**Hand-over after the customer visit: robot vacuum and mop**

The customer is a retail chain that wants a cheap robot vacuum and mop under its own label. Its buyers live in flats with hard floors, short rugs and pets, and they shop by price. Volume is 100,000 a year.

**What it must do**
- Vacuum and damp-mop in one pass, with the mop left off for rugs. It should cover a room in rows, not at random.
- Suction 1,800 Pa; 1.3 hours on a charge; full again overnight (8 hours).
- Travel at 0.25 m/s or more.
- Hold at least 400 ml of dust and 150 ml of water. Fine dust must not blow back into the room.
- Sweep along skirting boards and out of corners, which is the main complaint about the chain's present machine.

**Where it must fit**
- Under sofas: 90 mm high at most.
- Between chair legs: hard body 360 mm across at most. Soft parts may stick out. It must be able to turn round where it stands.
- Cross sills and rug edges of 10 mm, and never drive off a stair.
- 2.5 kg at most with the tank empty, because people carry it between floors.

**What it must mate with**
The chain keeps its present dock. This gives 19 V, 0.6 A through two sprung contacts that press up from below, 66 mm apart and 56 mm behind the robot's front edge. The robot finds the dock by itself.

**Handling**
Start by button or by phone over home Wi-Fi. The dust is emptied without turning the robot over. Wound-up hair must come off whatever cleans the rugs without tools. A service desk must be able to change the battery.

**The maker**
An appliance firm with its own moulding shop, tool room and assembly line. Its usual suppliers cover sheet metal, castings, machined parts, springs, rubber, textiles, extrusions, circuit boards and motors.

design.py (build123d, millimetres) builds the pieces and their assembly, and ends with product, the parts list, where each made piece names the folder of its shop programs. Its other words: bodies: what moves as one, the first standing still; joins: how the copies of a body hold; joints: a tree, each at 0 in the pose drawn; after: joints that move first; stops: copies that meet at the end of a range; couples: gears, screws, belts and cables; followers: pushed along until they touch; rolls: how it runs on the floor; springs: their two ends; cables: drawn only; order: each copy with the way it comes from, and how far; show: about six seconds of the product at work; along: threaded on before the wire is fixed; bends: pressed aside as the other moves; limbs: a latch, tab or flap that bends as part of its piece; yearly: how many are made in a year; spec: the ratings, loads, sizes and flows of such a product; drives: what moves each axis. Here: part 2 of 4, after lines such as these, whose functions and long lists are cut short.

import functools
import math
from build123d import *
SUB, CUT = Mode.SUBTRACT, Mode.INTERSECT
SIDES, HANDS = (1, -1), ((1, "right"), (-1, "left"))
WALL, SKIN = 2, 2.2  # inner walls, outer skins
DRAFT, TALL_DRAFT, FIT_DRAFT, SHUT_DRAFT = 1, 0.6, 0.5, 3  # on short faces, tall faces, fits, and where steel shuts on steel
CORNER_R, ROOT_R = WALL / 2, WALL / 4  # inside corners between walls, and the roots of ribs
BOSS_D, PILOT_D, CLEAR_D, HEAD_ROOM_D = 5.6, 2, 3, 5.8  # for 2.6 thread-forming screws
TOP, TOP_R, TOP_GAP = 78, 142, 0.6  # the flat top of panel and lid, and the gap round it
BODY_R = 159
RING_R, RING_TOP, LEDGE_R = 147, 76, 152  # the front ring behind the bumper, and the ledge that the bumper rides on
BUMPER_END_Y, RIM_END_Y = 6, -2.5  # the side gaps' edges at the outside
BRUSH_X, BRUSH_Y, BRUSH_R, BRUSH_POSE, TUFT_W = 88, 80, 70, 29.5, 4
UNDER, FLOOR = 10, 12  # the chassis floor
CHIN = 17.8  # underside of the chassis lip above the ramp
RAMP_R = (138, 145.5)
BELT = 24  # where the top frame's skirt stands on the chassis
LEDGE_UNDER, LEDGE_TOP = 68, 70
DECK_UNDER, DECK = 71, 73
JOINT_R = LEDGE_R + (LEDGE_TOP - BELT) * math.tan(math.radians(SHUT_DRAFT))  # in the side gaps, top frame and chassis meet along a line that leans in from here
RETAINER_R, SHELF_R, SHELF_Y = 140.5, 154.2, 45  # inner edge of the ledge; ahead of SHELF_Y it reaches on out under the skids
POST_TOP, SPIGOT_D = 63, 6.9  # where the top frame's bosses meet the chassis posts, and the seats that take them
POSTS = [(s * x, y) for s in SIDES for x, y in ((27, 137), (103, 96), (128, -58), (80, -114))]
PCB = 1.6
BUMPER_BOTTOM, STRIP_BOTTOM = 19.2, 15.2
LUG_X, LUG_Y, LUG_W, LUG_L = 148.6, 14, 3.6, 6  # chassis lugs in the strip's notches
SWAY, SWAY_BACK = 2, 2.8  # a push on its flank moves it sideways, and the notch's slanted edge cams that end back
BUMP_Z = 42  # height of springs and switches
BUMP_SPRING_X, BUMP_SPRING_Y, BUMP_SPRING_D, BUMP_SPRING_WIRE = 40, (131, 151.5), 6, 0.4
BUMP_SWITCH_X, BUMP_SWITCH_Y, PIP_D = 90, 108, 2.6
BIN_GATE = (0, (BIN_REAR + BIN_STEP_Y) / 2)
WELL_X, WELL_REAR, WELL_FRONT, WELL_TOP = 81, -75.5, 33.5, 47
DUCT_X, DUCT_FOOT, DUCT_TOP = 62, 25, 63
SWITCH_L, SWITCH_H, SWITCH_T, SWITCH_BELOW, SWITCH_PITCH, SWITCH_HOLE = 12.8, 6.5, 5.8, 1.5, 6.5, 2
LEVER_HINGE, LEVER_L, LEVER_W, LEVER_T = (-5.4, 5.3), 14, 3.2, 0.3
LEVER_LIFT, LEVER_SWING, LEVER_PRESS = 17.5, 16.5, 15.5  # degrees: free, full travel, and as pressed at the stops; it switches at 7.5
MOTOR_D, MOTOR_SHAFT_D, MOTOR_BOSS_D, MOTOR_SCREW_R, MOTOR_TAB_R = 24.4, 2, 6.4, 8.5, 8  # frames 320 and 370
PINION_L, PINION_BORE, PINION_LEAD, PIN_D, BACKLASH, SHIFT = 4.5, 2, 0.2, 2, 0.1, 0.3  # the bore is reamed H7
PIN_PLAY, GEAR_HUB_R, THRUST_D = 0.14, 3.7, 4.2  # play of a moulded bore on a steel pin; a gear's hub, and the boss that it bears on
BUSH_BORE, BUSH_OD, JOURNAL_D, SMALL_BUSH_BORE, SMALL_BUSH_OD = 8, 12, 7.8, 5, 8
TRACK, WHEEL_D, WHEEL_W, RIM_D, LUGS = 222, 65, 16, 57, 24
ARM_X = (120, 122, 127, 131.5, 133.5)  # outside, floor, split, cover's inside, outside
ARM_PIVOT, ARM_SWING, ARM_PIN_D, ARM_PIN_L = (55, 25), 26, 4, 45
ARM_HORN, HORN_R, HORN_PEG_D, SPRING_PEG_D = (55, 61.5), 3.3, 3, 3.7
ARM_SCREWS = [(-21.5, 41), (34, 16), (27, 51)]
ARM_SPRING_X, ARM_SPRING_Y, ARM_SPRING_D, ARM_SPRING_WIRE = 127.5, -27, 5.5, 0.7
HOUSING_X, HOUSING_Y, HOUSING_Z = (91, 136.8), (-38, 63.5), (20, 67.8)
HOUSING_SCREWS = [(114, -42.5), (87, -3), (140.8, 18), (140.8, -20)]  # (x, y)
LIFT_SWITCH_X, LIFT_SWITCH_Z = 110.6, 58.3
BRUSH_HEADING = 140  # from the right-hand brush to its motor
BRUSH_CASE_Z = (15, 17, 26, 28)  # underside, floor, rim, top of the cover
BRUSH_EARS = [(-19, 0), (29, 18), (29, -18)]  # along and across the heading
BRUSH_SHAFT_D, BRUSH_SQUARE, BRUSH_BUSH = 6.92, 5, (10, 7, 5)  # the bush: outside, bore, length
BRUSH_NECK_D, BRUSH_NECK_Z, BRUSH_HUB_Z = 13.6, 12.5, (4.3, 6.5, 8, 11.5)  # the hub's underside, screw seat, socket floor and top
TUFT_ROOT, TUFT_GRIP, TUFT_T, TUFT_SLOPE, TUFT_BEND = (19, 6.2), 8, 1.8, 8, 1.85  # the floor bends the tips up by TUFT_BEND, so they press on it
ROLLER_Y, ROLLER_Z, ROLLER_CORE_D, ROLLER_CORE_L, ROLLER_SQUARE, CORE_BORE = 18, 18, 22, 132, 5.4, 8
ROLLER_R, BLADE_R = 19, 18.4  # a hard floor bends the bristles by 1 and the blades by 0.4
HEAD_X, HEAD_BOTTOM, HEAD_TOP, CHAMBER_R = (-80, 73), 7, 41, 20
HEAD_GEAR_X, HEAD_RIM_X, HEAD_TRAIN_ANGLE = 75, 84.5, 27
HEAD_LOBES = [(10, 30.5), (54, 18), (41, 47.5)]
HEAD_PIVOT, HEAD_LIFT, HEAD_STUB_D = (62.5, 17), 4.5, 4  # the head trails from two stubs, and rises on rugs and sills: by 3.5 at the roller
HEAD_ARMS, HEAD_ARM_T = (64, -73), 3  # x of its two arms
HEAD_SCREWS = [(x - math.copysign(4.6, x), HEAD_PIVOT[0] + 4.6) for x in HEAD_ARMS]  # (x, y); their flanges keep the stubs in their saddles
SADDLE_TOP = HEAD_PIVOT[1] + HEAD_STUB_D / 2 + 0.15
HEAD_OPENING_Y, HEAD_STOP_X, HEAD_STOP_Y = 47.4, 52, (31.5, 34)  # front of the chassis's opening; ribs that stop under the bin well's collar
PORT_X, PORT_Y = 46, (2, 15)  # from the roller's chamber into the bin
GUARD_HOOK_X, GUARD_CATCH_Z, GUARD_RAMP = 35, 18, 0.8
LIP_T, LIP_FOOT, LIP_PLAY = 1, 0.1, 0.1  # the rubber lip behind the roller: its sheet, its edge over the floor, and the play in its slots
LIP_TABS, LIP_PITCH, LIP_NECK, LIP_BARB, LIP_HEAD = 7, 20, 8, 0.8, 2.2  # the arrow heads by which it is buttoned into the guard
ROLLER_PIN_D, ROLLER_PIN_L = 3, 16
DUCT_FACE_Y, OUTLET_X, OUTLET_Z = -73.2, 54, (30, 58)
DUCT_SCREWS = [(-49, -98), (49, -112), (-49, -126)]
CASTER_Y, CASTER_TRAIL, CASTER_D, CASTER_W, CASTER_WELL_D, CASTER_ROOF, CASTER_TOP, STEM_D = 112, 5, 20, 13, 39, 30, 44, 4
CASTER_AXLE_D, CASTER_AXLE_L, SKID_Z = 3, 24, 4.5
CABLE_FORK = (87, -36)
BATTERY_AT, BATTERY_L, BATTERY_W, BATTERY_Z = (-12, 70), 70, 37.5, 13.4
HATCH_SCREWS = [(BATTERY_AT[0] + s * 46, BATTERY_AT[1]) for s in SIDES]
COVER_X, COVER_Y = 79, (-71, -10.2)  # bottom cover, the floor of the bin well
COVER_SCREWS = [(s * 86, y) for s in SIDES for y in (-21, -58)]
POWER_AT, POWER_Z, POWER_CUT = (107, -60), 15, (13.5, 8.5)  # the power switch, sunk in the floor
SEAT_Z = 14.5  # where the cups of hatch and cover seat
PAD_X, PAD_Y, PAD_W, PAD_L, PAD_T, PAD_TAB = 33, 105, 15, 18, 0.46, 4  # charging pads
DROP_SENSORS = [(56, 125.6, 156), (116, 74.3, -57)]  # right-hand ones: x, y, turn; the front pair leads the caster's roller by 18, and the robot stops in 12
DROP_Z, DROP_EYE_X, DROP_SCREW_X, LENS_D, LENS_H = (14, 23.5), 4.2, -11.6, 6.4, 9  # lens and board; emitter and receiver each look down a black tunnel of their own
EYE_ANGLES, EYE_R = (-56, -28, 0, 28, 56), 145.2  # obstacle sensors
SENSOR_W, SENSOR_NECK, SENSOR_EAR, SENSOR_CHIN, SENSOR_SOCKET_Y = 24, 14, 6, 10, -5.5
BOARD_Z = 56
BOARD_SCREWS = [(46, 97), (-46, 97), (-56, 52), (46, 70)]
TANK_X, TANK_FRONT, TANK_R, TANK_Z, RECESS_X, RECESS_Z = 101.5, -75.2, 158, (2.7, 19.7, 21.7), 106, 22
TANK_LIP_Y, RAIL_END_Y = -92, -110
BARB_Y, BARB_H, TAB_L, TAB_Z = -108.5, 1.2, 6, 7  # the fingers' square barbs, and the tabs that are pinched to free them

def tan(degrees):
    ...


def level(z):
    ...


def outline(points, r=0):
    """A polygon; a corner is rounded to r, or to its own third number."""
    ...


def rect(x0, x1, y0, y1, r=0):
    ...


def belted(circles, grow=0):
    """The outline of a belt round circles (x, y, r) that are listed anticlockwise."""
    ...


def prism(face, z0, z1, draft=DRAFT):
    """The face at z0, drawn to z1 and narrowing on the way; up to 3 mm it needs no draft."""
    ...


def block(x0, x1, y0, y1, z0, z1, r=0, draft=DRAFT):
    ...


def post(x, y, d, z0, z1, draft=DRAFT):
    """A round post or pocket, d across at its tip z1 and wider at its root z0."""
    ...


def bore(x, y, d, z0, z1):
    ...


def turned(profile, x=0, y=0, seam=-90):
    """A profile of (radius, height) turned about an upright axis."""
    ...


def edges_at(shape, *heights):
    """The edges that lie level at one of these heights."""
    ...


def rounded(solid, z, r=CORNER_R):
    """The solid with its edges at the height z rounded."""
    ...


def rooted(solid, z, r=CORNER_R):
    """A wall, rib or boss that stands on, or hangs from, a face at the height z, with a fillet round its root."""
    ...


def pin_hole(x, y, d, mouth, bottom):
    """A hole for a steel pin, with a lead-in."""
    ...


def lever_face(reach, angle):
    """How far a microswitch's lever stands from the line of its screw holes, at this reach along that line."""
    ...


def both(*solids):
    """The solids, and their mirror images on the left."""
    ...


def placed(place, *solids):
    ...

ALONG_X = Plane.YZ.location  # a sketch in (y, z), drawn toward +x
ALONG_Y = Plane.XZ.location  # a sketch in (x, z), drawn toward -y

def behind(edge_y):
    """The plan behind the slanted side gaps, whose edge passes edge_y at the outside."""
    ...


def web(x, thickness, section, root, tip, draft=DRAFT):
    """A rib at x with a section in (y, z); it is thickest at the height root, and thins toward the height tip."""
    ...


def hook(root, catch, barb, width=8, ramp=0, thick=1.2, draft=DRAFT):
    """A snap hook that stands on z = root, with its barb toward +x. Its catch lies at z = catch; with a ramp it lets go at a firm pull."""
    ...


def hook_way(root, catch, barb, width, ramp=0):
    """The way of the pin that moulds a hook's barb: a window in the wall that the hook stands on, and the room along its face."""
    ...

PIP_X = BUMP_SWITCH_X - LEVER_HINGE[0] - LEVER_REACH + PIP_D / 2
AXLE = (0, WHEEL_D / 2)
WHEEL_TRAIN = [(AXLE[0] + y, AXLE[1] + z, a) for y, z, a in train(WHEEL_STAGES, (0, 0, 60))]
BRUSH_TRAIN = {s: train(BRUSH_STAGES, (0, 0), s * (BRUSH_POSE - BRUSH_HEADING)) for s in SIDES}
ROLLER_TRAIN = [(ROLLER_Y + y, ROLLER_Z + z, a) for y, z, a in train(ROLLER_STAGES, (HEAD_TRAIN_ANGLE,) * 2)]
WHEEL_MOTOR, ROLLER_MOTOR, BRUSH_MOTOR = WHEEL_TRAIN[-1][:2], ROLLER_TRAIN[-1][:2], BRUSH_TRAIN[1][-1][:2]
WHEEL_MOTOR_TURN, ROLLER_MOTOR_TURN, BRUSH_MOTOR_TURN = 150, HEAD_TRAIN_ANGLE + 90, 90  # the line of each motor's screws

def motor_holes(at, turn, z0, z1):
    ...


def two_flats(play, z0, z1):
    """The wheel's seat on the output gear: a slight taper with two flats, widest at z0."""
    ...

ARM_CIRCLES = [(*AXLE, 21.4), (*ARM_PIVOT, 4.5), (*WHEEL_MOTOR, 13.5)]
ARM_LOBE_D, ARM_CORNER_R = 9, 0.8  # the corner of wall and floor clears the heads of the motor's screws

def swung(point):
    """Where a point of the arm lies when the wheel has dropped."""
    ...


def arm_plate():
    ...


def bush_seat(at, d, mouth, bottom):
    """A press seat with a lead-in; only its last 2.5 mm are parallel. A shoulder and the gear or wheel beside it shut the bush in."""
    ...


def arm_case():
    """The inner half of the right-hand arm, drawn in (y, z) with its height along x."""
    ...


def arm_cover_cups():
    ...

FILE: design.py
@functools.cache
def arm_cover():
    _, floor, split, ceiling, outside = ARM_X
    with BuildPart() as cover:
        add(prism(arm_plate(), ceiling, outside))
        add(prism(belted(ARM_CIRCLES, -0.05), ceiling, split))
        add([prism(belted(ARM_CIRCLES, -SKIN + 0.05), split, ceiling), prism(belted(ARM_CIRCLES, -1.1), split, split + 1.2)], mode=SUB)
        add([post(y, z, ARM_LOBE_D - 0.4, ceiling, split) for y, z in ARM_SCREWS] + [post(*ARM_PIVOT, 7.6, ceiling, split), post(*AXLE, BUSH_OD + 3.2, ceiling, split)])
        add(ALONG_Y * prism(outline([(58.6, outside), (61, outside), (61, outside - 2.4)]), -70, 0, 0), mode=SUB)  # eased to clear the housing's corner
        add([bore(*ARM_PIVOT, 6.4, outside, HOUSING_X[1] - WALL - 0.3), bore(*WHEEL_TRAIN[1][:2], THRUST_D, ceiling, ceiling - 0.35)])
        add([bush_seat(AXLE, BUSH_OD, split, split + 4), turned([(0, split), (5, split), (4.2, outside), (0, outside)], *AXLE)], mode=SUB)
        for at, d in ((ARM_PIVOT, ARM_PIN_D + PIN_PLAY), (ARM_HORN, SPRING_PEG_D)):
            add([post(*at, d, split, ceiling, FIT_DRAFT), bore(*at, d, ceiling, ceiling + 3)], mode=SUB)
        add([pin_hole(y, z, PIN_D + 0.1, mouth, ceiling + 1.3) for (y, z, _), mouth in zip(WHEEL_TRAIN[1:3], (ceiling - 0.35, ceiling))], mode=SUB)
        add([bore(y, z, CLEAR_D, split, outside) for y, z in ARM_SCREWS] + arm_cover_cups(), mode=SUB)
    return cover.part


def mirrored(part, plane):
    with BuildPart() as image:
        add(part)
        mirror(about=plane, mode=Mode.REPLACE)
    return image.part


def make_right_arm_case():
    return arm_case()


def make_left_arm_case():
    return mirrored(arm_case(), Plane.XY)


def make_right_arm_cover():
    return arm_cover()


def make_left_arm_cover():
    return mirrored(arm_cover(), Plane.XY)


LIFT_SWITCH_Y = swung(ARM_HORN)[0] - HORN_PEG_D / 2 - lever_face(LEVER_L, LEVER_LIFT - LEVER_PRESS)
LIFT_HOOK = Pos(LIFT_SWITCH_X - SWITCH_L / 2 - 0.15, LIFT_SWITCH_Y + 1)
LIFT_SNAP = (HOUSING_Z[1] - WALL, LIFT_SWITCH_Z - SWITCH_T / 2 - 0.05, 0.7, 4.4)  # the hook's root, catch, barb and width
SPRING_EYE = (ARM_SPRING_Y - 3, ARM_HORN[1])


def housing_outline(inset):
    return rect(HOUSING_X[0] + inset, HOUSING_X[1] - inset, HOUSING_Y[0] + inset, HOUSING_Y[1] - inset, 6 - inset)


def housing_room():
    return rounded(prism(housing_outline(WALL), HOUSING_Z[0], HOUSING_Z[1] - WALL, TALL_DRAFT), HOUSING_Z[1] - WALL)


def housing_lead_way():
    return block(HOUSING_X[0] - 1, HOUSING_X[0] + 10, 17.5, 44.5, HOUSING_Z[1], 52, draft=SHUT_DRAFT)


def housing_side_holes():
    """Holes along x: through the inner wall, and through the outer wall."""
    inner, outer = HOUSING_X
    return (placed(ALONG_X, bore(*ARM_PIVOT, ARM_PIN_D - 0.04, inner - 1, inner + 3)),
            placed(ALONG_X, bore(*ARM_PIVOT, ARM_PIN_D - 0.04, outer - 3, outer + 1), post(*SPRING_EYE, 2.4, outer + 1, ARM_SPRING_X - 2)))


@functools.cache
def wheel_housing():
    foot, top = HOUSING_Z
    roof = top - WALL
    with BuildPart() as housing:
        add(prism(housing_outline(0), foot, top, TALL_DRAFT))
        fillet(housing.edges().group_by(Axis.Z)[-1], 2)
        middle = (sum(HOUSING_X) / 2, 5)
        add([prism(belted([(x, y, 3.4), (x + 5 * (middle[0] - x) / 26, y + 5 * (y < HOUSING_Y[0]), 4.6)]), foot, foot + WALL) for x, y in HOUSING_SCREWS])  # ears
        add(housing_room(), mode=SUB)
        add(block(ARM_X[0] - 0.1, ARM_X[0] + 1.7, -10, -1.5, roof, AXLE[1] + ARM_CIRCLES[0][2] - 0.05, draft=TALL_DRAFT))  # upper stop
        add(block(ARM_X[0] - 0.1, ARM_X[0] + 1.7, 24, swung(ARM_HORN)[0] - HORN_R + 0.08, roof, 56.8, draft=TALL_DRAFT))  # lower stop
        add(block(ARM_SPRING_X - 0.9, ARM_SPRING_X + 0.9, HOUSING_Y[0] + 1.2, ARM_SPRING_Y + 0.05, roof, SPRING_EYE[1] - 3.5, draft=TALL_DRAFT))  # the spring's eye
        pegs = [(LIFT_SWITCH_X + s * SWITCH_PITCH / 2, LIFT_SWITCH_Y) for s in SIDES]
        add([post(x, y, 3.6, roof, LIFT_SWITCH_Z + SWITCH_T / 2) for x, y in pegs] + [bore(x, y, SWITCH_HOLE - 0.05, roof, LIFT_SWITCH_Z - 2) for x, y in pegs])
        add(LIFT_HOOK * hook_way(*LIFT_SNAP), mode=SUB)
        add(LIFT_HOOK * hook(*LIFT_SNAP, draft=SHUT_DRAFT))  # keeps the lift switch on its pegs
        add([housing_lead_way(), block(ARM_SPRING_X - 3.8, ARM_SPRING_X + 3.8, ARM_SPRING_Y + 0.05, ARM_HORN[0] + 2, roof, top + 1)], mode=SUB)
        add([bore(x, y, CLEAR_D, foot, foot + WALL) for x, y in HOUSING_SCREWS] + [hole for holes in housing_side_holes() for hole in holes], mode=SUB)
    return housing.part


def make_right_wheel_housing():
    return wheel_housing()


def make_left_wheel_housing():
    return mirrored(wheel_housing(), Plane.YZ)


def wheel_rim_envelope():
    return turned([(0, 0), (RIM_D / 2, 0), (RIM_D / 2 - 0.2, WHEEL_W), (0, WHEEL_W)])


@functools.cache
def make_wheel_hub():  # z = 0 is the inboard face
    with BuildPart() as hub:
        add(wheel_rim_envelope())
        add(post(0, 0, RIM_D - 4.8, WHEEL_W, WALL, TALL_DRAFT), mode=SUB)
        add(post(0, 0, 11.8, WALL, 9.9))
        add([Rot(0, 0, 30 + 60 * k) * block(5, RIM_D / 2 - 1.5, -0.7, 0.7, WALL, 8) for k in range(6)])
        fillet(edges_at(hub.part, WALL), CORNER_R)
        add([two_flats(0.03, 10, WALL), bore(0, 0, CLEAR_D, 0, WALL)], mode=SUB)
    return hub.part


@functools.cache
def make_tyre():
    r = WHEEL_D / 2
    with BuildPart() as tyre:
        add(turned([(RIM_D / 2 - 1, 0), (r - 0.25, 0, 1), (r, WHEEL_W / 2), (r - 0.25, WHEEL_W, 1), (RIM_D / 2 - 1, WHEEL_W)], seam=3.75))
        add(wheel_rim_envelope(), mode=SUB)
        for row, edge in enumerate((0, WHEEL_W)):  # two staggered rows of lugs
            add([Rot(0, 0, (k + row / 2) * 360 / LUGS) * prism(outline([(r - 1.7, -1.2), (r + 1, -1.7), (r + 1, 1.7), (r - 1.7, 1.2)]), edge, WHEEL_W / 2 + row - 0.5) for k in range(LUGS)], mode=SUB)
    return tyre.part


# ======================================================================== side brushes; x runs from the brush to its motor

BRUSH_IDLER = BRUSH_TRAIN[1][1][:2]
BRUSH_CIRCLES = [(0, 0, 15.1), (*BRUSH_IDLER, 17.6), (*BRUSH_MOTOR, 13.4), (*BRUSH_IDLER, 17.6)]


def brush_place(side):
    return Pos(side * BRUSH_X, BRUSH_Y) * Rot(0, 0, 90 + side * (BRUSH_HEADING - 90))


def brush_outline(grow):
    with BuildSketch() as shape:
        add([belted(BRUSH_CIRCLES[:2], grow), belted(BRUSH_CIRCLES[2:], grow)])
    return shape.face()


def brush_flange():
    with BuildSketch() as flange:
        add(brush_outline(0))
        add([belted([(x, y, 3.2), (0.7 * x + 3, 0.6 * y, 5)]) for x, y in BRUSH_EARS])
    return flange.face()


def brush_case_room():
    return [rounded(prism(belted(circles, -1.7), BRUSH_CASE_Z[2], BRUSH_CASE_Z[1]), BRUSH_CASE_Z[1]) for circles in (BRUSH_CIRCLES[:2], BRUSH_CIRCLES[2:])]


@functools.cache
def make_brush_case():
    under, floor, rim, _ = BRUSH_CASE_Z
    with BuildPart() as case:
        add([prism(belted(circles, -0.05), rim - WALL, under) for circles in (BRUSH_CIRCLES[:2], BRUSH_CIRCLES[2:])])
        add([prism(brush_flange(), rim - WALL, rim), post(0, 0, BRUSH_NECK_D, under, BRUSH_NECK_Z), bore(*BRUSH_IDLER, 5, under, under - 2.5)])
        add(brush_case_room(), mode=SUB)
        add([bush_seat((0, 0), BRUSH_BUSH[0], floor, BRUSH_NECK_Z), pin_hole(*BRUSH_IDLER, PIN_D - 0.03, floor, floor - 3.4)] + [bore(x, y, CLEAR_D, rim - WALL, rim) for x, y in BRUSH_EARS], mode=SUB)
    return case.part


@functools.cache
def make_brush_cover():
    _, floor, rim, top = BRUSH_CASE_Z
    with BuildPart() as cover:
        add(prism(brush_flange(), rim, top))
        with BuildSketch(level(rim)):  # spigots into both ends of the case
            add([belted(BRUSH_CIRCLES[:2], -1.8), belted(BRUSH_CIRCLES[2:], -1.8)])
            add([belted(BRUSH_CIRCLES[:2], -2.9), belted(BRUSH_CIRCLES[2:], -2.9)], mode=SUB)
            add(rect(-3, BRUSH_MOTOR[0] + 6, -30, 30), mode=SUB)
        extrude(amount=-1.5)
        add([post(-5, 0, 3, rim, floor + 4.6), bore(*BRUSH_IDLER, THRUST_D, rim - 0.45, rim), bore(*BRUSH_IDLER, 5, top, top + 1)])  # keep the gears down and the pin in
        add([*motor_holes(BRUSH_MOTOR, BRUSH_MOTOR_TURN, rim, top), pin_hole(*BRUSH_IDLER, PIN_D + 0.06, rim - 0.45, top - 0.3)] + [bore(x, y, CLEAR_D, rim, top) for x, y in BRUSH_EARS], mode=SUB)
    return cover.part


TUFT_PLACES = [Rot(0, 0, 120 * k) * Pos(TUFT_ROOT[0], 0, TUFT_ROOT[1]) * Rot(0, TUFT_SLOPE, 0) for k in range(3)]


def bristles(bend):
    """A tuft along +x, straight where the hub grips it."""
    length = BRUSH_R - TUFT_ROOT[0]
    with BuildPart() as tuft:
        with BuildLine(Plane.XZ):
            Line((0, 0), (TUFT_GRIP if bend else length, 0))
            if bend:
                TangentArc((TUFT_GRIP, 0), (length, bend), tangent=(1, 0))
        with BuildSketch(Plane.YZ):
            RectangleRounded(TUFT_W, TUFT_T, 0.6)
        sweep()
    return tuft.part


@functools.cache
def make_bristle_tuft():
    return bristles(TUFT_BEND)


@functools.cache
def make_brush_hub():  # TPU, 95 Shore A: its arms bend up over an edge, and its underside is a ramp
    under, seat, socket, top = BRUSH_HUB_Z
    with BuildPart() as hub:
        add(turned([(0, seat), (3, seat), (3.1, under), (5.6, under), (10.5, 6.2), (10.5, 9.3, 1), (6.5, 9.3), (6.4, top), (0, top)]))
        add(turned([(6, 2), (8.6, 2), (8.5, 7.4), (6.1, 7.4)]), mode=SUB)
        add([place * ALONG_X * prism(rect(-3.1, 3.1, -1.9, 1.9, 1.6), -9.8, TUFT_GRIP, 0) for place in TUFT_PLACES])  # arms
        add([place * bristles(0) for place in TUFT_PLACES], mode=SUB)
        add([block(*[s * (BRUSH_SQUARE / 2 + 0.05) for s in (-1, 1, -1, 1)], socket, top, 0.8, 0), bore(0, 0, CLEAR_D, 0, top)], mode=SUB)
    return hub.part


@functools.cache
def make_felt_washer():  # squeezed to 1, it keeps hair out of the bearing
    with BuildPart() as washer:
        with BuildSketch():
            Circle(6.7)
            Circle(BRUSH_SHAFT_D / 2 + 0.15, mode=SUB)
        extrude(amount=1.2)
    return washer.part


# ======================================================================== cleaning head

HEAD_CIRCLES = [(*ROLLER_TRAIN[0][:2], 13), (*ROLLER_TRAIN[1][:2], 17.4), (*ROLLER_MOTOR, 13.5), (*ROLLER_TRAIN[1][:2], 17.4)]  # the case ends level with the guard
HEAD_WALL_Y = (ROLLER_Y - CHAMBER_R - WALL - 0.2, ROLLER_Y + CHAMBER_R + WALL + 0.2)


def head_plate():
    with BuildSketch() as plate:
        add([belted(HEAD_CIRCLES[:2]), belted(HEAD_CIRCLES[2:])])
        add([belted([(*lobe, 3.6), (*ROLLER_TRAIN[1][:2], 6)]) for lobe in HEAD_LOBES])
    return plate.face()


def tunnel(r, x0, x1, foot):
    """An arch about the roller, open below, its sides and ends leaning in."""
    with BuildPart() as arch:
        with BuildSketch(Plane.YZ.offset(x0 - 1)):
            with BuildLine():
                Polyline((ROLLER_Y - r, ROLLER_Z), (ROLLER_Y - r - 0.2, foot), (ROLLER_Y + r + 0.2, foot), (ROLLER_Y + r, ROLLER_Z))
                ThreePointArc((ROLLER_Y + r, ROLLER_Z), (ROLLER_Y, ROLLER_Z + r), (ROLLER_Y - r, ROLLER_Z))
            make_face()
        extrude(amount=x1 - x0 + 2)
        add(block(x0, x1, -20, 60, foot, 60, draft=TALL_DRAFT), mode=CUT)
    return arch.part


def gear_case_side():
    """All that lies to the right of the gear case's drafted back."""
    back = HEAD_X[1] - WALL
    return ALONG_Y * prism(outline([(back - 80 * tan(TALL_DRAFT), -20), (150, -20), (150, 100), (back + 40 * tan(TALL_DRAFT), 100)]), -100, 50, 0)


def head_room():
    slot = block(HEAD_X[0] - 1, HEAD_X[0] + 4, ROLLER_Y - 7, ROLLER_Y + 7, HEAD_BOTTOM, ROLLER_Z + 6.1, draft=SHUT_DRAFT)  # it leads the idle block in
    chamber = tunnel(CHAMBER_R, HEAD_X[0] + WALL, HEAD_X[1] - WALL, HEAD_BOTTOM)
    ends = [edge for edge in chamber.edges() if edge.center().Z > HEAD_BOTTOM + 1 and abs(edge.center().X) > ROLLER_CORE_L / 2]
    throat = block(-PORT_X - 4, PORT_X + 4, HEAD_WALL_Y[0] + 2.3, PORT_Y[1] + 4, ROLLER_Z + 2, HEAD_TOP - WALL, 3)
    return [chamber.fillet(CORNER_R, ends), rounded(throat, HEAD_TOP - WALL), slot,
            block(60, HEAD_X[1] - WALL + 0.1, ROLLER_Y - 15, ROLLER_Y + 15, HEAD_BOTTOM - 5, HEAD_BOTTOM)]


def head_arm(x):
    """An arm from the front wall to the pivot, and the stub on its inner side."""
    (y, z), r, way = HEAD_PIVOT, HEAD_STUB_D / 2, -math.copysign(1, x)
    with BuildSketch() as section:
        with BuildLine():
            Polyline((y, z + r), (HEAD_WALL_Y[1] - 1.5, 21), (HEAD_WALL_Y[1] - 1.5, FLOOR), (HEAD_OPENING_Y - 3, FLOOR), (y, z - r))
            ThreePointArc((y, z - r), (y + r, z), (y, z + r))
        make_face()
    return [web(x, HEAD_ARM_T, section.face(), FLOOR, 22, TALL_DRAFT), ALONG_X * bore(y, z, HEAD_STUB_D - 0.1, x, x + way * 7)]


def head_stop(x):
    """A rib on the tunnel; with the head lifted, its top meets the collar of the bin well."""
    (y, z), lift = HEAD_PIVOT, math.radians(HEAD_LIFT)
    top = z + (WELL_TOP - z - (y - HEAD_STOP_Y[0]) * math.sin(lift)) / math.cos(lift)
    return block(x - 1, x + 1, HEAD_STOP_Y[0] - 0.2, HEAD_STOP_Y[1] + 0.2, 30, top)


@functools.cache
def make_roller_housing():
    back, floor = HEAD_X[1] - WALL, HEAD_X[1]
    with BuildPart() as housing:
        add([tunnel(CHAMBER_R + WALL, *HEAD_X, FLOOR), block(*HEAD_X, *HEAD_WALL_Y, FLOOR, HEAD_BOTTOM)])
        add(block(-PORT_X - 6, PORT_X + 6, HEAD_WALL_Y[0] + 0.3, PORT_Y[1] + 6, ROLLER_Z + 2, HEAD_TOP, 5))  # throat
        add([part for x in HEAD_ARMS for part in head_arm(x)] + [head_stop(s * HEAD_STOP_X) for s in SIDES])
        add([block(HEAD_X[0] - 5, HEAD_X[0] + 1, 3, 8, FLOOR, FLOOR + 2.5), block(HEAD_X[1] - 1, HEAD_X[1] + 3, -3.4, 0.6, FLOOR, FLOOR + WALL)])  # feet, on which it rests over a hard floor
        add([block(s * GUARD_HOOK_X - 5, s * GUARD_HOOK_X + 5, y - 0.9, y + 0.9, FLOOR, GUARD_CATCH_Z) for s in SIDES for y in HEAD_WALL_Y])  # catches for the guard
        with BuildPart():  # gear case
            add(placed(ALONG_X, prism(head_plate(), back - 1, floor), *[prism(belted(c, -0.05), floor, HEAD_RIM_X, TALL_DRAFT) for c in (HEAD_CIRCLES[:2], HEAD_CIRCLES[2:])]))
            add(gear_case_side(), mode=CUT)
            add(ALONG_X * bore(*ROLLER_MOTOR, MOTOR_D + 0.6, back - 1, back), mode=SUB)
        add(placed(ALONG_X, *[rounded(prism(belted(c, -1.9), HEAD_RIM_X, floor, TALL_DRAFT), floor) for c in (HEAD_CIRCLES[:2], HEAD_CIRCLES[2:])]), mode=SUB)
        add(placed(ALONG_X, *[post(y, z, BOSS_D + 0.6, floor, HEAD_RIM_X) for y, z in HEAD_LOBES], bore(ROLLER_Y, ROLLER_Z, BUSH_OD + 3.6, floor, HEAD_GEAR_X), bore(*ROLLER_TRAIN[1][:2], 5, floor, HEAD_GEAR_X)))
        add(head_room(), mode=SUB)
        add(block(-PORT_X, PORT_X, *PORT_Y, HEAD_TOP - WALL, HEAD_TOP, 3), mode=SUB)
        add(placed(ALONG_X, bore(ROLLER_Y, ROLLER_Z, BUSH_OD - 0.08, back - 1, HEAD_GEAR_X), pin_hole(*ROLLER_TRAIN[1][:2], PIN_D - 0.03, HEAD_GEAR_X, back + 1.4),
                   *motor_holes(ROLLER_MOTOR, ROLLER_MOTOR_TURN, back, floor), *[bore(y, z, PILOT_D, floor + 2, HEAD_RIM_X) for y, z in HEAD_LOBES]), mode=SUB)
    return housing.part


@functools.cache
def make_roller_gear_cover():  # drawn in (y, z) with its height along x
    with BuildPart() as cover:
        add(prism(head_plate(), HEAD_RIM_X, HEAD_RIM_X + WALL))
        add([bore(ROLLER_Y, ROLLER_Z, SMALL_BUSH_OD + 3.4, HEAD_RIM_X, HEAD_RIM_X + 4.4), bore(*ROLLER_TRAIN[1][:2], THRUST_D, HEAD_RIM_X - 0.75, HEAD_RIM_X + 3.2)])
        add([bush_seat((ROLLER_Y, ROLLER_Z), SMALL_BUSH_OD, HEAD_RIM_X, HEAD_RIM_X + 3), pin_hole(*ROLLER_TRAIN[1][:2], PIN_D + 0.06, HEAD_RIM_X - 0.75, HEAD_RIM_X + WALL)]
            + [bore(y, z, CLEAR_D, HEAD_RIM_X, HEAD_RIM_X + WALL) for y, z in HEAD_LOBES], mode=SUB)
    return cover.part


GUARD_HOOKS = [Pos(s * GUARD_HOOK_X, y + way * 1.05) * Rot(0, 0, -90 * way) for s in SIDES for y, way in zip(HEAD_WALL_Y, (-1, 1))]
GUARD_SNAP = (HEAD_BOTTOM, GUARD_CATCH_Z, 0.9, 8.4, GUARD_RAMP)  # a hook's root, catch, barb, width and ramp


def guard_windows():
    return [place * hook_way(*GUARD_SNAP) for place in GUARD_HOOKS]


def guard_notch():
    """A gap in the front ramp, for a finger."""
    return block(-12, 12, 42.6, 52, UNDER + 1, HEAD_BOTTOM, draft=SHUT_DRAFT)


LIP_Y, GUARD_NOSE, GUARD_TAIL = -0.2, (HEAD_OPENING_Y - 0.4, 9.6), (-9, 7.4)


@functools.cache
def make_roller_guard():
    under, half = HEAD_BOTTOM - WALL, ROLLER_CORE_L / 2
    with BuildPart() as guard:
        with BuildSketch(Plane.YZ.offset(HEAD_X[0])):  # a plate with a ramp at each edge; the front one takes a threshold from the level of the chassis
            add(outline([GUARD_TAIL, (-6.4, under), (41.6, under), GUARD_NOSE, (GUARD_NOSE[0], UNDER + 0.5), (45.6, UNDER + 0.5), (43, HEAD_BOTTOM), (-7, HEAD_BOTTOM), (-8, 8.2), (GUARD_TAIL[0], 8.2)]))
        extrude(amount=HEAD_X[1] - WALL - 0.4 - HEAD_X[0])
        add([block(-half - 3, half + 3, ROLLER_Y - 16, ROLLER_Y + 16.5, under, HEAD_BOTTOM, 2), *guard_windows(), guard_notch()], mode=SUB)
        with BuildSketch(level(under)):  # slots for the lip's tabs
            with Locations((0, LIP_Y)), GridLocations(LIP_PITCH, 0, LIP_TABS, 1):
                Rectangle(LIP_NECK + LIP_PLAY, LIP_T + LIP_PLAY)
        extrude(amount=WALL, mode=SUB)
        add([place * hook(*GUARD_SNAP, draft=SHUT_DRAFT) for place in GUARD_HOOKS])
        add([block(-75.2, -72.8, ROLLER_Y - 9, ROLLER_Y + 9, HEAD_BOTTOM, ROLLER_Z + 2)])  # saddle of the idle block
        add(block(-76, -72, ROLLER_Y - 6.3, ROLLER_Y + 6.3, ROLLER_Z + 2, ROLLER_Z - 6), mode=SUB)
    return guard.part


def make_intake_lip():  # drawn in (x, z); its shoulders bear under the guard, and its barbs on top
    under, half, neck = HEAD_BOTTOM - WALL, ROLLER_CORE_L / 2 - 0.2, LIP_NECK / 2
    side = [(neck, under), (neck, HEAD_BOTTOM), (neck + LIP_BARB, HEAD_BOTTOM), (neck + LIP_BARB, HEAD_BOTTOM + 0.8), (neck - LIP_BARB, HEAD_BOTTOM + LIP_HEAD)]
    tab = outline(side + [(-x, z) for x, z in reversed(side)])
    with BuildPart() as lip:
        with BuildSketch():
            add(rect(-half, half, LIP_FOOT, under))
            with GridLocations(LIP_PITCH, 0, LIP_TABS, 1):
                add(tab)
        extrude(amount=LIP_T)
    return lip.part


def strip_foot(play):
    """The T-shaped foot by which blades and bristle strips slide into the core; it points along +x."""
    return [(11.2, -1 - play), (8.8 + play, -1 - play), (8.8 + play, -2.1 - play), (7 - play, -2.1 - play), (7 - play, 2.1 + play), (8.8 + play, 2.1 + play), (8.8 + play, 1 + play), (11.2, 1 + play)]


def core_section():
    with BuildSketch() as section:
        Circle(ROLLER_CORE_D / 2)
        RectangleRounded(CORE_BORE, CORE_BORE, 1, mode=SUB)
        add([Rot(0, 0, 45 + 90 * k) * outline(strip_foot(0.08)) for k in range(4)], mode=SUB)
    return section.face()


def blade_section():
    return outline([*strip_foot(0), (BLADE_R, 0.5), (BLADE_R, -0.5)])


def make_roller_core():
    with BuildPart() as core:
        extrude(core_section(), ROLLER_CORE_L / 2, both=True)
    return core.part


@functools.cache
def make_roller_blade():
    with BuildPart() as blade:
        extrude(blade_section(), ROLLER_CORE_L / 2 - 0.1, both=True)
    return blade.part


@functools.cache
def make_bristle_strip():
    with BuildPart() as strip:
        extrude(outline([*strip_foot(0), (11.8, 1), (11.8, -1)]), ROLLER_CORE_L / 2 - 0.1, both=True)
        add([ALONG_X * Solid.make_cone(0.8, 1.3, ROLLER_R - 11.8, Plane((0, 4.2 * k, 11.8))) for k in range(-15, 16)])  # tufts
    return strip.part


def roller_cap(*holes):
    """z = 0 is the end of the core, into which the square spigot is cemented."""
    half = CORE_BORE / 2 - 0.03
    with BuildPart() as cap:
        add([bore(0, 0, ROLLER_CORE_D + 3, 0, WALL), bore(0, 0, 11, WALL, 4.3), block(-half, half, -half, half, 0, -8, 1.2, TALL_DRAFT)])
        add([post(0, 0, 4.4, -8, -3.6), *holes], mode=SUB)
    return cap.part


def make_roller_drive_cap():
    return roller_cap(block(*[s * (ROLLER_SQUARE / 2 + 0.1) for s in (-1, 1, -1, 1)], 4.3, -0.6, 0.8, TALL_DRAFT))


def make_roller_idle_cap():
    return roller_cap(bore(0, 0, ROLLER_PIN_D - 0.04, -2.6, 4.3))


def make_idle_block():  # the roller's idle bearing
    with BuildPart() as bearing:
        add([block(-8, 8, -8, 8, 0, WALL, 3), block(-6, 6, -6, 6, WALL, 9.5, 1, TALL_DRAFT)])
        add(turned([(2.9, 9.5), (4.6, 9.5), (4.5, WALL), (3, WALL)]), mode=SUB)
        add(bore(0, 0, ROLLER_PIN_D + PIN_PLAY, 0, 9.5), mode=SUB)
    return bearing.part


# ======================================================================== chassis

def sensor_places():
    return [Pos(s * x, y) * Rot(0, 0, 90 + s * (turn - 90)) for s in SIDES for x, y, turn in DROP_SENSORS]


DROP_SCREWS = [tuple((place * Pos(DROP_SCREW_X, 0)).position)[:2] for place in sensor_places()]
BRUSH_SCREWS = [tuple((brush_place(s) * Pos(x, y)).position)[:2] for s in SIDES for x, y in BRUSH_EARS]
WELL_L, WELL_W, WELL_ROOF = BATTERY_L + 3, BATTERY_W + 2, BATTERY_Z + BATTERY_W  # of the battery well, at its mouth
POST_SEAT = POST_TOP - 1.5 - WALL  # under the heads of the top frame's screws


def battery_outline(grow):
    x, y = BATTERY_AT
    return rect(x - WELL_L / 2 - grow, x + WELL_L / 2 + grow, y - WELL_W / 2 - grow, y + WELL_W / 2 + grow, 3 + grow)


def battery_lead_way():
    """The window through which the battery's plug, 11.8 wide, is passed before the pack goes in."""
    return block(-27, -7, BATTERY_AT[1] - WELL_W / 2 - 4, BATTERY_AT[1] - WELL_W / 2 + 2.5, WELL_ROOF + WALL, 30, draft=SHUT_DRAFT)


def power_outline(grow):
    (x, y), (length, width) = POWER_AT, POWER_CUT
    return rect(x - length / 2 - grow, x + length / 2 + grow, y - width / 2 - grow, y + width / 2 + grow, grow / 2)


def cupped(plate, screws, grow):
    """A cover's outline with an ear out to each of its screws."""
    with BuildSketch() as shape:
        add(plate)
        add([belted([(x, y, 4.5 + grow), (x + math.copysign(9, plate.center().X - x), y, 4.5 + grow)]) for x, y in screws])
    return shape.face()


def hatch_outline(grow):
    return cupped(battery_outline(1.2 + grow), HATCH_SCREWS, grow)


def cover_outline(grow):
    return cupped(rect(-COVER_X - 1.2 - grow, COVER_X + 1.2 + grow, COVER_Y[0] - 1.2 - grow, COVER_Y[1] + grow, 2 + grow), COVER_SCREWS, grow)

@functools.cache
def chassis_hull():
    """The outside of the chassis, before it is hollowed."""
    with BuildPart() as hull:
        add(turned([(0, UNDER), (150, UNDER), (BODY_R, 19), (BODY_R, BELT), (0, BELT)], seam=90))
        add(prism(behind(RIM_END_Y), BELT, UNDER, TALL_DRAFT), mode=CUT)
        add(turned([(0, UNDER), (RAMP_R[0], UNDER), (RAMP_R[1], CHIN, CORNER_R), (LEDGE_R - 0.1, CHIN), (LEDGE_R, BELT), (LEDGE_R - 0.45, LEDGE_UNDER), (0, LEDGE_UNDER)]))
        with BuildPart():  # gussets that meet the top frame's leaning edges in the side gaps
            add(turned([(0, BELT), (JOINT_R - 0.2, BELT), (LEDGE_R - 0.1, LEDGE_UNDER), (0, LEDGE_UNDER)], seam=90))
            add(prism(behind(RIM_END_Y), BELT, TOP, TALL_DRAFT), mode=CUT)
    return hull.part


@functools.cache
def chassis_bowl():
    """The hollow of the chassis, seen from above."""
    with BuildPart() as room:
        add(turned([(0, FLOOR), (149.2, FLOOR, CORNER_R), (BODY_R - 2.3, 19.6, CORNER_R), (BODY_R - SKIN, BELT), (BODY_R - SKIN + 0.5, TOP), (0, TOP)], seam=90))
        add(prism(behind(RIM_END_Y - 1.7), TOP, UNDER, TALL_DRAFT), mode=CUT)
        add(turned([(0, FLOOR), (RAMP_R[0] - 0.8, FLOOR, CORNER_R), (RAMP_R[1] - 0.8, CHIN + WALL, CORNER_R + WALL), (149.55, CHIN + WALL, CORNER_R), (150.15, TOP), (0, TOP)]))
        add(rooted(block(-RECESS_X - WALL - 0.2, RECESS_X + WALL + 0.2, -200, DUCT_FACE_Y + 0.2, FLOOR, BELT), FLOOR), mode=SUB)  # over the tank
    return room.part


@functools.cache
def chassis_pockets():
    """What is sunk into the chassis from below."""
    recess = block(-RECESS_X - 0.2, RECESS_X + 0.2, -200, DUCT_FACE_Y - WALL + 0.2, UNDER, RECESS_Z)
    return [recess.fillet(CORNER_R, [ShapeList(edges_at(recess, RECESS_Z)).sort_by(Axis.Y)[-1]]),
            rounded(prism(battery_outline(0), UNDER, WELL_ROOF, TALL_DRAFT), WELL_ROOF), rounded(post(0, CASTER_Y, CASTER_WELL_D - 0.6, UNDER, CASTER_ROOF), CASTER_ROOF),
            prism(hatch_outline(0.2), UNDER, FLOOR), prism(cover_outline(0.2), UNDER, FLOOR), rounded(prism(power_outline(3), UNDER, POWER_Z), POWER_Z),
            *[bore(x, y, 9.2, UNDER, SEAT_Z) for x, y in HATCH_SCREWS + COVER_SCREWS],
            *[post(x, y, HEAD_ROOM_D, UNDER, POST_SEAT, TALL_DRAFT) for x, y in POSTS],
            *[post(x, y, 3, UNDER, BOARD_Z - 9.5) for x, y in BOARD_SCREWS]]


@functools.cache
def over_floor():
    """All that lies over the middle of the floor and of the front ramp."""
    with BuildPart() as room:
        add(turned([(0, FLOOR - 1), (RAMP_R[0], FLOOR - 1), (RAMP_R[1] + 1, CHIN + 1), (LEDGE_R - 1.2, CHIN + 1), (LEDGE_R - 1.2, TOP), (0, TOP)]))
        add(block(-BODY_R, BODY_R, -BODY_R, -8, FLOOR - 1, TOP, draft=0))
    return room.part


def drop_tunnels():
    """For each eye of a drop sensor: a mouth that clears the lens's gate mark, the lens's seat, and the opening under it."""
    lens, board = DROP_Z
    return [post(s * DROP_EYE_X, 0, LENS_D + more, z0, z1) for s in SIDES for more, z0, z1 in ((0.9, board, board - 1.5), (-0.2, board, lens), (-1.6, UNDER - 1, lens))]


def wheel_openings():
    return both(block(TRACK / 2 - WHEEL_W / 2 - 3.5, HOUSING_X[1] - WALL - 0.1, HOUSING_Y[0] + WALL + 0.1, ARM_PIVOT[0] + 1, BELT, UNDER - 1, 4, TALL_DRAFT))


def rail_windows():
    """The openings through which the rails' upper faces with their lead-ins, and the notches for the tank's barbs, are moulded."""
    rail = TANK_Z[1]
    with BuildPart() as window:
        add(block(RECESS_X - 4.5, RECESS_X + 1, RAIL_END_Y - 0.5, TANK_FRONT - 0.7, BELT, rail - WALL, draft=SHUT_DRAFT))
        add(ALONG_X * prism(outline([(RAIL_END_Y - 1, rail - 1.5), (RAIL_END_Y + 4, rail), (TANK_FRONT, rail), (TANK_FRONT, BELT), (RAIL_END_Y - 1, BELT)]), 0, RECESS_X + 0.1, 0), mode=CUT)
        add(block(RECESS_X - 1, RECESS_X + BARB_H + 0.1, BARB_Y - 0.3, BARB_Y + 6, BELT, rail - 0.3, draft=0))
    return both(window.solid())


def boss(x, y, d, foot, top, draft=DRAFT):
    return rooted(post(x, y, d, foot, top, draft), foot, ROOT_R)


def housed(solid, top):
    """The outside of a well that stands on the floor, rounded at its foot and its roof."""
    return rooted(rounded(solid, top, CORNER_R + WALL), FLOOR)


def spring_trough():
    """The right-hand trough of a bumper spring: a back that it presses on, two cheeks, and a rib that it lies on."""
    x, seat, top = BUMP_SPRING_X, BUMP_SPRING_Y[0], BUMP_Z + 4
    with BuildPart() as trough:
        add(block(x - 5.6, x + 5.6, seat - 2.2, seat + 0.3, FLOOR, top, draft=TALL_DRAFT))
        add([block(x + s * 3.2, x + s * 5.6, seat - 2.2, 139, FLOOR, top, draft=TALL_DRAFT) for s in SIDES])
        add(block(x - 1, x + 1, seat - 1.5, 147, FLOOR, BUMP_Z - BUMP_SPRING_D / 2 - 0.2, draft=TALL_DRAFT))
        fillet([edge for edge in trough.edges() if edge.length > 20 and abs(edge.center().Y - seat) < 0.5], ROOT_R)
    return trough.solid()


def cable_fork():
    """A fin on the bin well's wall, forked to hold the leads of fan and power switch; the deck closes it."""
    x, y = CABLE_FORK
    with BuildPart() as fork:
        add(block(WELL_X + 0.5, x + 3.7, y - 1.3, y + 1.3, FLOOR - 1, DECK_UNDER - 0.5, 0.8, TALL_DRAFT))
        add([block(x - 1.9, x + 1.9, y - 3, y + 3, DECK_UNDER, 52.5, draft=TALL_DRAFT), block(WELL_X - 1, x - 3.1, y - 3, y + 3, DECK_UNDER, WELL_TOP - 1, draft=TALL_DRAFT)], mode=SUB)
    return fork.solid()


@functools.cache
def make_chassis():
    with BuildPart() as chassis:
        # bowl and front wall, with the posts and fins that stand on the ramp
        add(chassis_hull())
        add(chassis_bowl(), mode=SUB)
        add([post(x, y, 9, UNDER, POST_TOP, TALL_DRAFT) & over_floor() for x, y in POSTS])  # they carry the top frame
        fillet(chassis.edges(Select.NEW), ROOT_R)
        fin_top = LEDGE_UNDER - 0.3
        fins = [block(s * SENSOR_NECK / 2 - s * 0.4, s * SENSOR_NECK / 2 + s * 2, EYE_R - 2, 151, FLOOR, fin_top, 0.8, 0.55) & over_floor() for s in SIDES]
        add([Rot(0, 0, a) * fin for a in EYE_ANGLES for fin in fins])  # they hold the obstacle sensors
        fillet([edge for edge in chassis.edges(Select.NEW) if edge.center().Z < fin_top - 1], ROOT_R)
        add(both(block(LUG_X - LUG_W / 2, LUG_X + LUG_W / 2, LUG_Y, LUG_Y + LUG_L, CHIN, STRIP_BOTTOM)))  # guide the bumper

        # wells for bin, battery and caster; curbs for the wheel modules
        with BuildPart():
            side, back, corner = WELL_X + 1.7, WELL_REAR - 1.7, CORNER_R + WALL
            wall = prism(outline([(side, COVER_Y[1]), (-side, COVER_Y[1]), (-side, back, corner), (side, back, corner)]), FLOOR, WELL_TOP - 0.3, TALL_DRAFT)
            add([rooted(wall, FLOOR), rooted(wall.split(level(BELT)), BELT) & block(-BODY_R, BODY_R, -BODY_R, DUCT_FACE_Y - 0.5, FLOOR, TOP, draft=0)])
            add([block(-WELL_X + 0.4, WELL_X - 0.4, WELL_REAR + 0.4, 0, WELL_TOP, FLOOR, 1.5, TALL_DRAFT), block(-DUCT_X - 1.2, DUCT_X + 1.2, -90, -60, WELL_TOP, FLOOR)], mode=SUB)
        add(cable_fork())
        fillet([edge for edge in chassis.edges(Select.NEW) if edge.center().Z < WELL_TOP - 2], ROOT_R)
        with BuildPart() as well:
            shell = prism(battery_outline(WALL + 0.1), FLOOR, WELL_ROOF + WALL, TALL_DRAFT)
            add(shell.split(level(WELL_ROOF - 1.5), Keep.BOTTOM))
            add([Pos(x, y) * Rot(0, 0, way) * block(0, 10, -2.2, 2.2, FLOOR, WELL_ROOF - 1.5, draft=TALL_DRAFT) for (x, y), way in zip(BOARD_SCREWS[1:3], (-90, 0))])  # webs to two posts of the main board
            fillet([edge for edge in well.edges(Select.NEW) if edge.length > 30], ROOT_R)
            add(housed(shell, WELL_ROOF + WALL))
        add([housed(post(0, CASTER_Y, CASTER_WELL_D + 3.4, FLOOR, CASTER_ROOF + WALL), CASTER_ROOF + WALL), rooted(post(0, CASTER_Y, 8, CASTER_ROOF + WALL, CASTER_TOP), CASTER_ROOF + WALL)])
        add([prism(hatch_outline(1.8), FLOOR, FLOOR + WALL), prism(cover_outline(1.8), FLOOR, FLOOR + WALL), rooted(prism(power_outline(5), FLOOR, POWER_Z + SKIN), FLOOR)])
        fillet(ShapeList(edges_at(chassis.part, FLOOR + WALL)).sort_by(Axis.Y)[0], CORNER_R)  # where the cover's ledge meets the step
        add([boss(x, y, 12.6, FLOOR, SEAT_Z + WALL) for x, y in HATCH_SCREWS + COVER_SCREWS])
        with BuildPart() as curb:
            add(rooted(prism(housing_outline(-0.15), FLOOR, HOUSING_Z[0]), FLOOR))
            for edge, way, half, reach in ((HOUSING_X[0], -1, 2, 2), (HOUSING_X[1], 1, 1, 5)):  # a stop before each end of the arm's pin
                add([block(edge - way, edge + way * reach, ARM_PIVOT[0] - half - 0.15, ARM_PIVOT[0] + half + 0.15, FLOOR, HOUSING_Z[0]),
                     block(edge + way * 0.2, edge + way * (reach - 0.2), ARM_PIVOT[0] - half, ARM_PIVOT[0] + half, HOUSING_Z[0], ARM_PIVOT[1] + 2)])
            for edge, way, x in ((HOUSING_Y[0], -1, 100), (HOUSING_Y[1], 1, 127)):  # and one at each end; the module nests between the four
                add([block(x - 1.15, x + 1.15, edge - way, edge + way * 2.2, FLOOR, HOUSING_Z[0]), block(x - 1, x + 1, edge + way * 0.2, edge + way * 2, HOUSING_Z[0], HOUSING_Z[0] + 3)])
            add(rounded(prism(housing_outline(WALL - 0.15), HOUSING_Z[0], FLOOR - 0.05), FLOOR - 0.05), mode=SUB)
            add([boss(x, y, BOSS_D, FLOOR, HOUSING_Z[0]) for x, y in HOUSING_SCREWS])
            add(over_floor(), mode=CUT)
        add(curb.part.mirror(Plane.YZ))
        add(both(post(*HOUSING_SCREWS[2], BOSS_D - 0.4, CHIN, UNDER + 0.5)))  # covers the point of the screw that stands over the ramp

        # bosses, seats and troughs that stand on the floor or the ramp
        with BuildPart():
            add([boss(x, y, BOSS_D, FLOOR, BOARD_Z, 1.3) for x, y in BOARD_SCREWS])
            add([boss(x, y, BOSS_D - 0.4, FLOOR, BRUSH_CASE_Z[2] - WALL) for x, y in BRUSH_SCREWS] + [boss(x, y, BOSS_D, SEAT_Z + WALL, SEAT_Z + 8) for x, y in HATCH_SCREWS + COVER_SCREWS])
            add([place * post(s * DROP_EYE_X, 0, LENS_D + 3.4, FLOOR, DROP_Z[1]) for place in sensor_places() for s in SIDES] + [post(x, y, BOSS_D - 0.4, FLOOR, DROP_Z[1]) for x, y in DROP_SCREWS])
            add([place * block(DROP_EYE_X - 1.5, DROP_EYE_X + 1.5, s * 4.3, s * 6.4, FLOOR, DROP_Z[1] + PCB) for place in sensor_places() for s in SIDES])  # cheeks that locate the drop sensors' boards
            add([boss(x, y, BOSS_D, FLOOR, SADDLE_TOP) for x, y in HEAD_SCREWS] + [block(x - 1.3, x + 1.3, HEAD_PIVOT[0] - 4.4, y, FLOOR, SADDLE_TOP) for x, y in HEAD_SCREWS])  # saddles of the cleaning head
            add([block(x + math.copysign(1, x), x + math.copysign(2.8, x), HEAD_PIVOT[0] - 4.4, y - 1.5, FLOOR, SADDLE_TOP) for x, y in HEAD_SCREWS])
            add(both(boss(BRUSH_X, BRUSH_Y, BRUSH_NECK_D + 3.6, FLOOR, BRUSH_CASE_Z[0] - 0.4)))  # collars that centre the side brush drives
            add(both(spring_trough()))
            add(both(block(BUMP_SWITCH_X - 5.4, BUMP_SWITCH_X + 5.4, BUMP_SWITCH_Y - 1.6, BUMP_SWITCH_Y + 1.6, FLOOR, BUMP_Z - SWITCH_T / 2, draft=TALL_DRAFT),
                     *[bore(BUMP_SWITCH_X + s * SWITCH_PITCH / 2, BUMP_SWITCH_Y, SWITCH_HOLE - 0.1, BUMP_Z - SWITCH_T / 2, BUMP_Z + 2) for s in SIDES]))
            add(over_floor(), mode=CUT)
        add([boss(x, y, BOSS_D, BELT, BELT + 6) for x, y in DUCT_SCREWS])
        add([boss(s * 11, CASTER_Y + 9, 2.6, CASTER_ROOF + WALL, BOARD_Z) for s in SIDES] + [boss(x, 60, 3, WELL_ROOF + WALL, BOARD_Z) for x in (-18, 20)])  # rests under the main board

        # pockets, openings and holes
        add(chassis_pockets(), mode=SUB)
        add(both(block(RECESS_X - 4, RECESS_X + 1, RAIL_END_Y, TANK_FRONT - 1.2, TANK_Z[1] - WALL, TANK_Z[1])))  # rails for the tank
        fillet(chassis.edges(Select.NEW).group_by(Axis.Z)[0], CORNER_R)
        add(both(block(RECESS_X + 1, RECESS_X + BARB_H + 2.2, BARB_Y - 2.5, BARB_Y + 8, FLOOR, BELT)))  # backing of the notches
        add(rail_windows(), mode=SUB)
        add([block(-COVER_X, COVER_X, COVER_Y[0], COVER_Y[1] + 4, UNDER, FLOOR + WALL, draft=0), block(HEAD_X[0] - 0.4, HEAD_X[1] + 1, COVER_Y[1], HEAD_OPENING_Y, UNDER, FLOOR + WALL, draft=0),
             block(HEAD_X[1] - 3, HEAD_RIM_X + 4, 2, HEAD_OPENING_Y, UNDER, FLOOR), block(HEAD_X[0] - 6, HEAD_X[0], ROLLER_Y - 6.6, ROLLER_Y + 6.6, UNDER, FLOOR)], mode=SUB)  # for bin well and cleaning head
        add(wheel_openings(), mode=SUB)
        groove = belted([(*HEAD_PIVOT, HEAD_STUB_D / 2 + 0.05), (HEAD_PIVOT[0], BELT, HEAD_STUB_D / 2 + 0.2)])
        add([ALONG_X * prism(groove, x - 4, x + 4, 0) for x, _ in HEAD_SCREWS], mode=SUB)
        add(both(post(BRUSH_X, BRUSH_Y, BRUSH_NECK_D + 0.3, UNDER, BRUSH_CASE_Z[0]), *[block(PAD_X - PAD_TAB / 2 - 0.1, PAD_X + PAD_TAB / 2 + 0.1, PAD_Y + s * (PAD_L / 2 + 0.1), PAD_Y + s * (PAD_L / 2 + 1.3), UNDER, FLOOR) for s in SIDES]), mode=SUB)
        add([place * hole for place in sensor_places() for hole in (*drop_tunnels(), block(-10, 10, -DROP_BOARD_W / 2 - 0.1, DROP_BOARD_W / 2 + 0.1, DROP_Z[1], DROP_Z[1] + 3))], mode=SUB)
        add([Rot(0, 0, a) * s for a in EYE_ANGLES for s in (block(-SENSOR_W / 2 - 1, SENSOR_W / 2 + 1, EYE_R - 0.15, EYE_R + PCB + 0.15, LEDGE_UNDER, LEDGE_UNDER - 0.2 - SENSOR_EAR),
                                                          block(-6.2, 6.2, 148, 154, LEDGE_UNDER, LEDGE_UNDER - SENSOR_EAR - SENSOR_CHIN))], mode=SUB)  # slots and windows of the obstacle sensors
        add(both(block(BUMP_SPRING_X - 4 - SWAY, BUMP_SPRING_X + 4 + SWAY, 141, 150, LEDGE_UNDER, BUMP_Z - 3.8, draft=TALL_DRAFT),
                 block(PIP_X - 2.6 - SWAY, PIP_X + 2.6 + SWAY, 117, 131, LEDGE_UNDER, BUMP_Z - 4)), mode=SUB)  # notches for springs and pips
        add([battery_lead_way(), prism(power_outline(0), POWER_Z, POWER_Z + SKIN), bore(0, CASTER_Y, STEM_D + 0.12, CASTER_ROOF, CASTER_TOP)], mode=SUB)
        add([bore(x, y, SPIGOT_D, POST_TOP, POST_TOP - 1.5) for x, y in POSTS] + [bore(x, y, CLEAR_D + 0.4, POST_SEAT, POST_TOP) for x, y in POSTS] + [bore(x, y, PILOT_D, SADDLE_TOP, FLOOR) for x, y in HEAD_SCREWS], mode=SUB)
        tops = [(BOARD_SCREWS, BOARD_Z), (BRUSH_SCREWS, BRUSH_CASE_Z[2] - WALL), (DUCT_SCREWS, BELT + 6), (DROP_SCREWS, DROP_Z[1]), (HATCH_SCREWS + COVER_SCREWS, SEAT_Z + 8), ([(s * x, y) for s in SIDES for x, y in HOUSING_SCREWS], HOUSING_Z[0])]
        add([bore(x, y, PILOT_D, top, top - 8) for places, top in tops for x, y in places], mode=SUB)
    return chassis.part


@functools.cache
def make_sensor_retainer():  # closes the front wall over the obstacle sensors' slots, and carries the bumper's skids
    front_posts = [p for p in POSTS if p[1] > 0]
    with BuildPart() as retainer:
        with BuildSketch(level(LEDGE_UNDER)):
            with Locations(Rot(0, 0, -90)):
                Circle(SHELF_R)
            add(rect(-BODY_R, BODY_R, SHELF_Y, BODY_R), mode=CUT)
            with Locations(Rot(0, 0, -90)):
                Circle(LEDGE_R)
                Circle(RETAINER_R, mode=SUB)
            add(behind(RIM_END_Y + 0.6), mode=SUB)
            with Locations(*front_posts):  # eyes round the top frame's bosses
                Circle(SPIGOT_D / 2 + WALL)
                Circle(SPIGOT_D / 2, mode=SUB)
        extrude(amount=LEDGE_TOP - LEDGE_UNDER)
        add(both(post(BUMP_SWITCH_X + 0.5, BUMP_SWITCH_Y + 2.5, 2.6, LEDGE_UNDER, BUMP_Z + SWITCH_T / 2 + 0.1)))  # keep the bumper's switches on their pegs
        add([Rot(0, 0, a) * block(-0.8, 0.8, EYE_R + PCB + 0.3, LEDGE_R, LEDGE_UNDER, LEDGE_UNDER - 8.2) for a in EYE_ANGLES])  # screens between each obstacle sensor's emitter and receiver
    return retainer.part


def cup_rooms(screws):
    return [bore(x, y, HEAD_ROOM_D - 0.3, UNDER, SEAT_Z - WALL) for x, y in screws]


def flush_cover(shape, screws):
    """A plate that lies flush with the underside, its screws sunk in cups."""
    with BuildPart() as cover:
        add(prism(shape, UNDER, FLOOR))
        add([bore(x, y, 8.8, FLOOR, SEAT_Z) for x, y in screws])
        add(cup_rooms(screws) + [bore(x, y, CLEAR_D, UNDER, SEAT_Z) for x, y in screws], mode=SUB)
    return cover.part


def make_battery_hatch():
    return flush_cover(hatch_outline(0), HATCH_SCREWS)


def make_bottom_cover():
    with BuildPart() as cover:
        add(flush_cover(cover_outline(0), COVER_SCREWS))
        add(bore(*BIN_GATE, 10, FLOOR - 0.7, FLOOR), mode=SUB)  # clears the bin's gate mark
    return cover.part


def sheet_piece(shape, thickness, *holes):
    with BuildPart() as piece:
        with BuildSketch():
            add(shape)
            for hole in holes:
                add(hole, mode=SUB)
        extrude(amount=thickness)
    return piece.part


def make_battery_pad():
    return sheet_piece(rect(-30, 30, -15, 15, 3), 2)


@functools.cache
def make_sensor_lens():  # a clear cup under each eye of a drop sensor, kept in by the board; z = 0 is its rim
    with BuildPart() as lens:
        add(post(0, 0, LENS_D - 0.3, 0, -LENS_H))
        add(post(0, 0, LENS_D - 2.5, 0, 1.2 - LENS_H), mode=SUB)
    return lens.part


PAD_FLAT, PAD_CORNER, PAD_BEND_R, PAD_BEND_Y, PAD_FOLD = PAD_L / 2 - 0.5, 1.5, 0.4, PAD_L / 2, 3


def charging_pad(folded):
    """The pad with its two tabs straight, or folded over inside the chassis; z = 0 is the chassis's underside."""
    r, y, reach = PAD_BEND_R, PAD_BEND_Y + PAD_BEND_R, PAD_FOLD
    path = [(0, -PAD_T / 2), (y + PAD_T / 2, -PAD_T / 2)]
    rise = WALL + PAD_T / 2
    path += [(y + PAD_T / 2, rise), (y + PAD_T / 2 - reach, rise)] if folded else [(y + PAD_T / 2, rise + reach - (2 - math.pi / 2) * (r + PAD_T / 2))]
    with BuildPart() as pad:
        with BuildSketch(Plane.YZ):
            with BuildLine():
                FilletPolyline(*[(-u, v) for u, v in path[:0:-1]], *path[1:], radius=r + PAD_T / 2)
            trace(line_width=PAD_T)
        extrude(amount=PAD_TAB / 2, both=True)
        add(block(-PAD_W / 2, PAD_W / 2, -PAD_FLAT, PAD_FLAT, -PAD_T, 0, PAD_CORNER))
    return pad.part


@functools.cache
def make_charging_pad():
    return charging_pad(True)


# ======================================================================== caster; the swivel is the z axis

CASTER_AXLE = (-CASTER_TRAIL, CASTER_D / 2)
STEM_HEAD_Z, CLIP_Z = 22.5, CASTER_TOP + 0.15


def fork_room():
    return rounded(post(0, 0, 32.2, 13.5, CASTER_ROOF - 4), CASTER_ROOF - 4)


def fork_gaps():
    """The skirt is open beside the axle's hooks, so that they can spread."""
    return block(-60, 60, CASTER_AXLE[0] - 6, CASTER_AXLE[0] + 6, 13.5, CASTER_ROOF - 4, draft=SHUT_DRAFT)


AXLE_HOOKS = [Pos(s * (CASTER_AXLE_L / 2 + 0.3), CASTER_AXLE[0]) * Rot(0, 0, 90 + 90 * s) for s in SIDES]
AXLE_CATCH_Z, AXLE_RAMP = CASTER_AXLE[1] - CASTER_AXLE_D / 2 + 0.3, 0.9  # the barbs slope at 45 degrees, so a pull on the roller frees the axle
AXLE_SNAP = (CASTER_ROOF - 4, AXLE_CATCH_Z, 1.1, 5.6, AXLE_RAMP)  # a hook's root, catch, barb, width and ramp
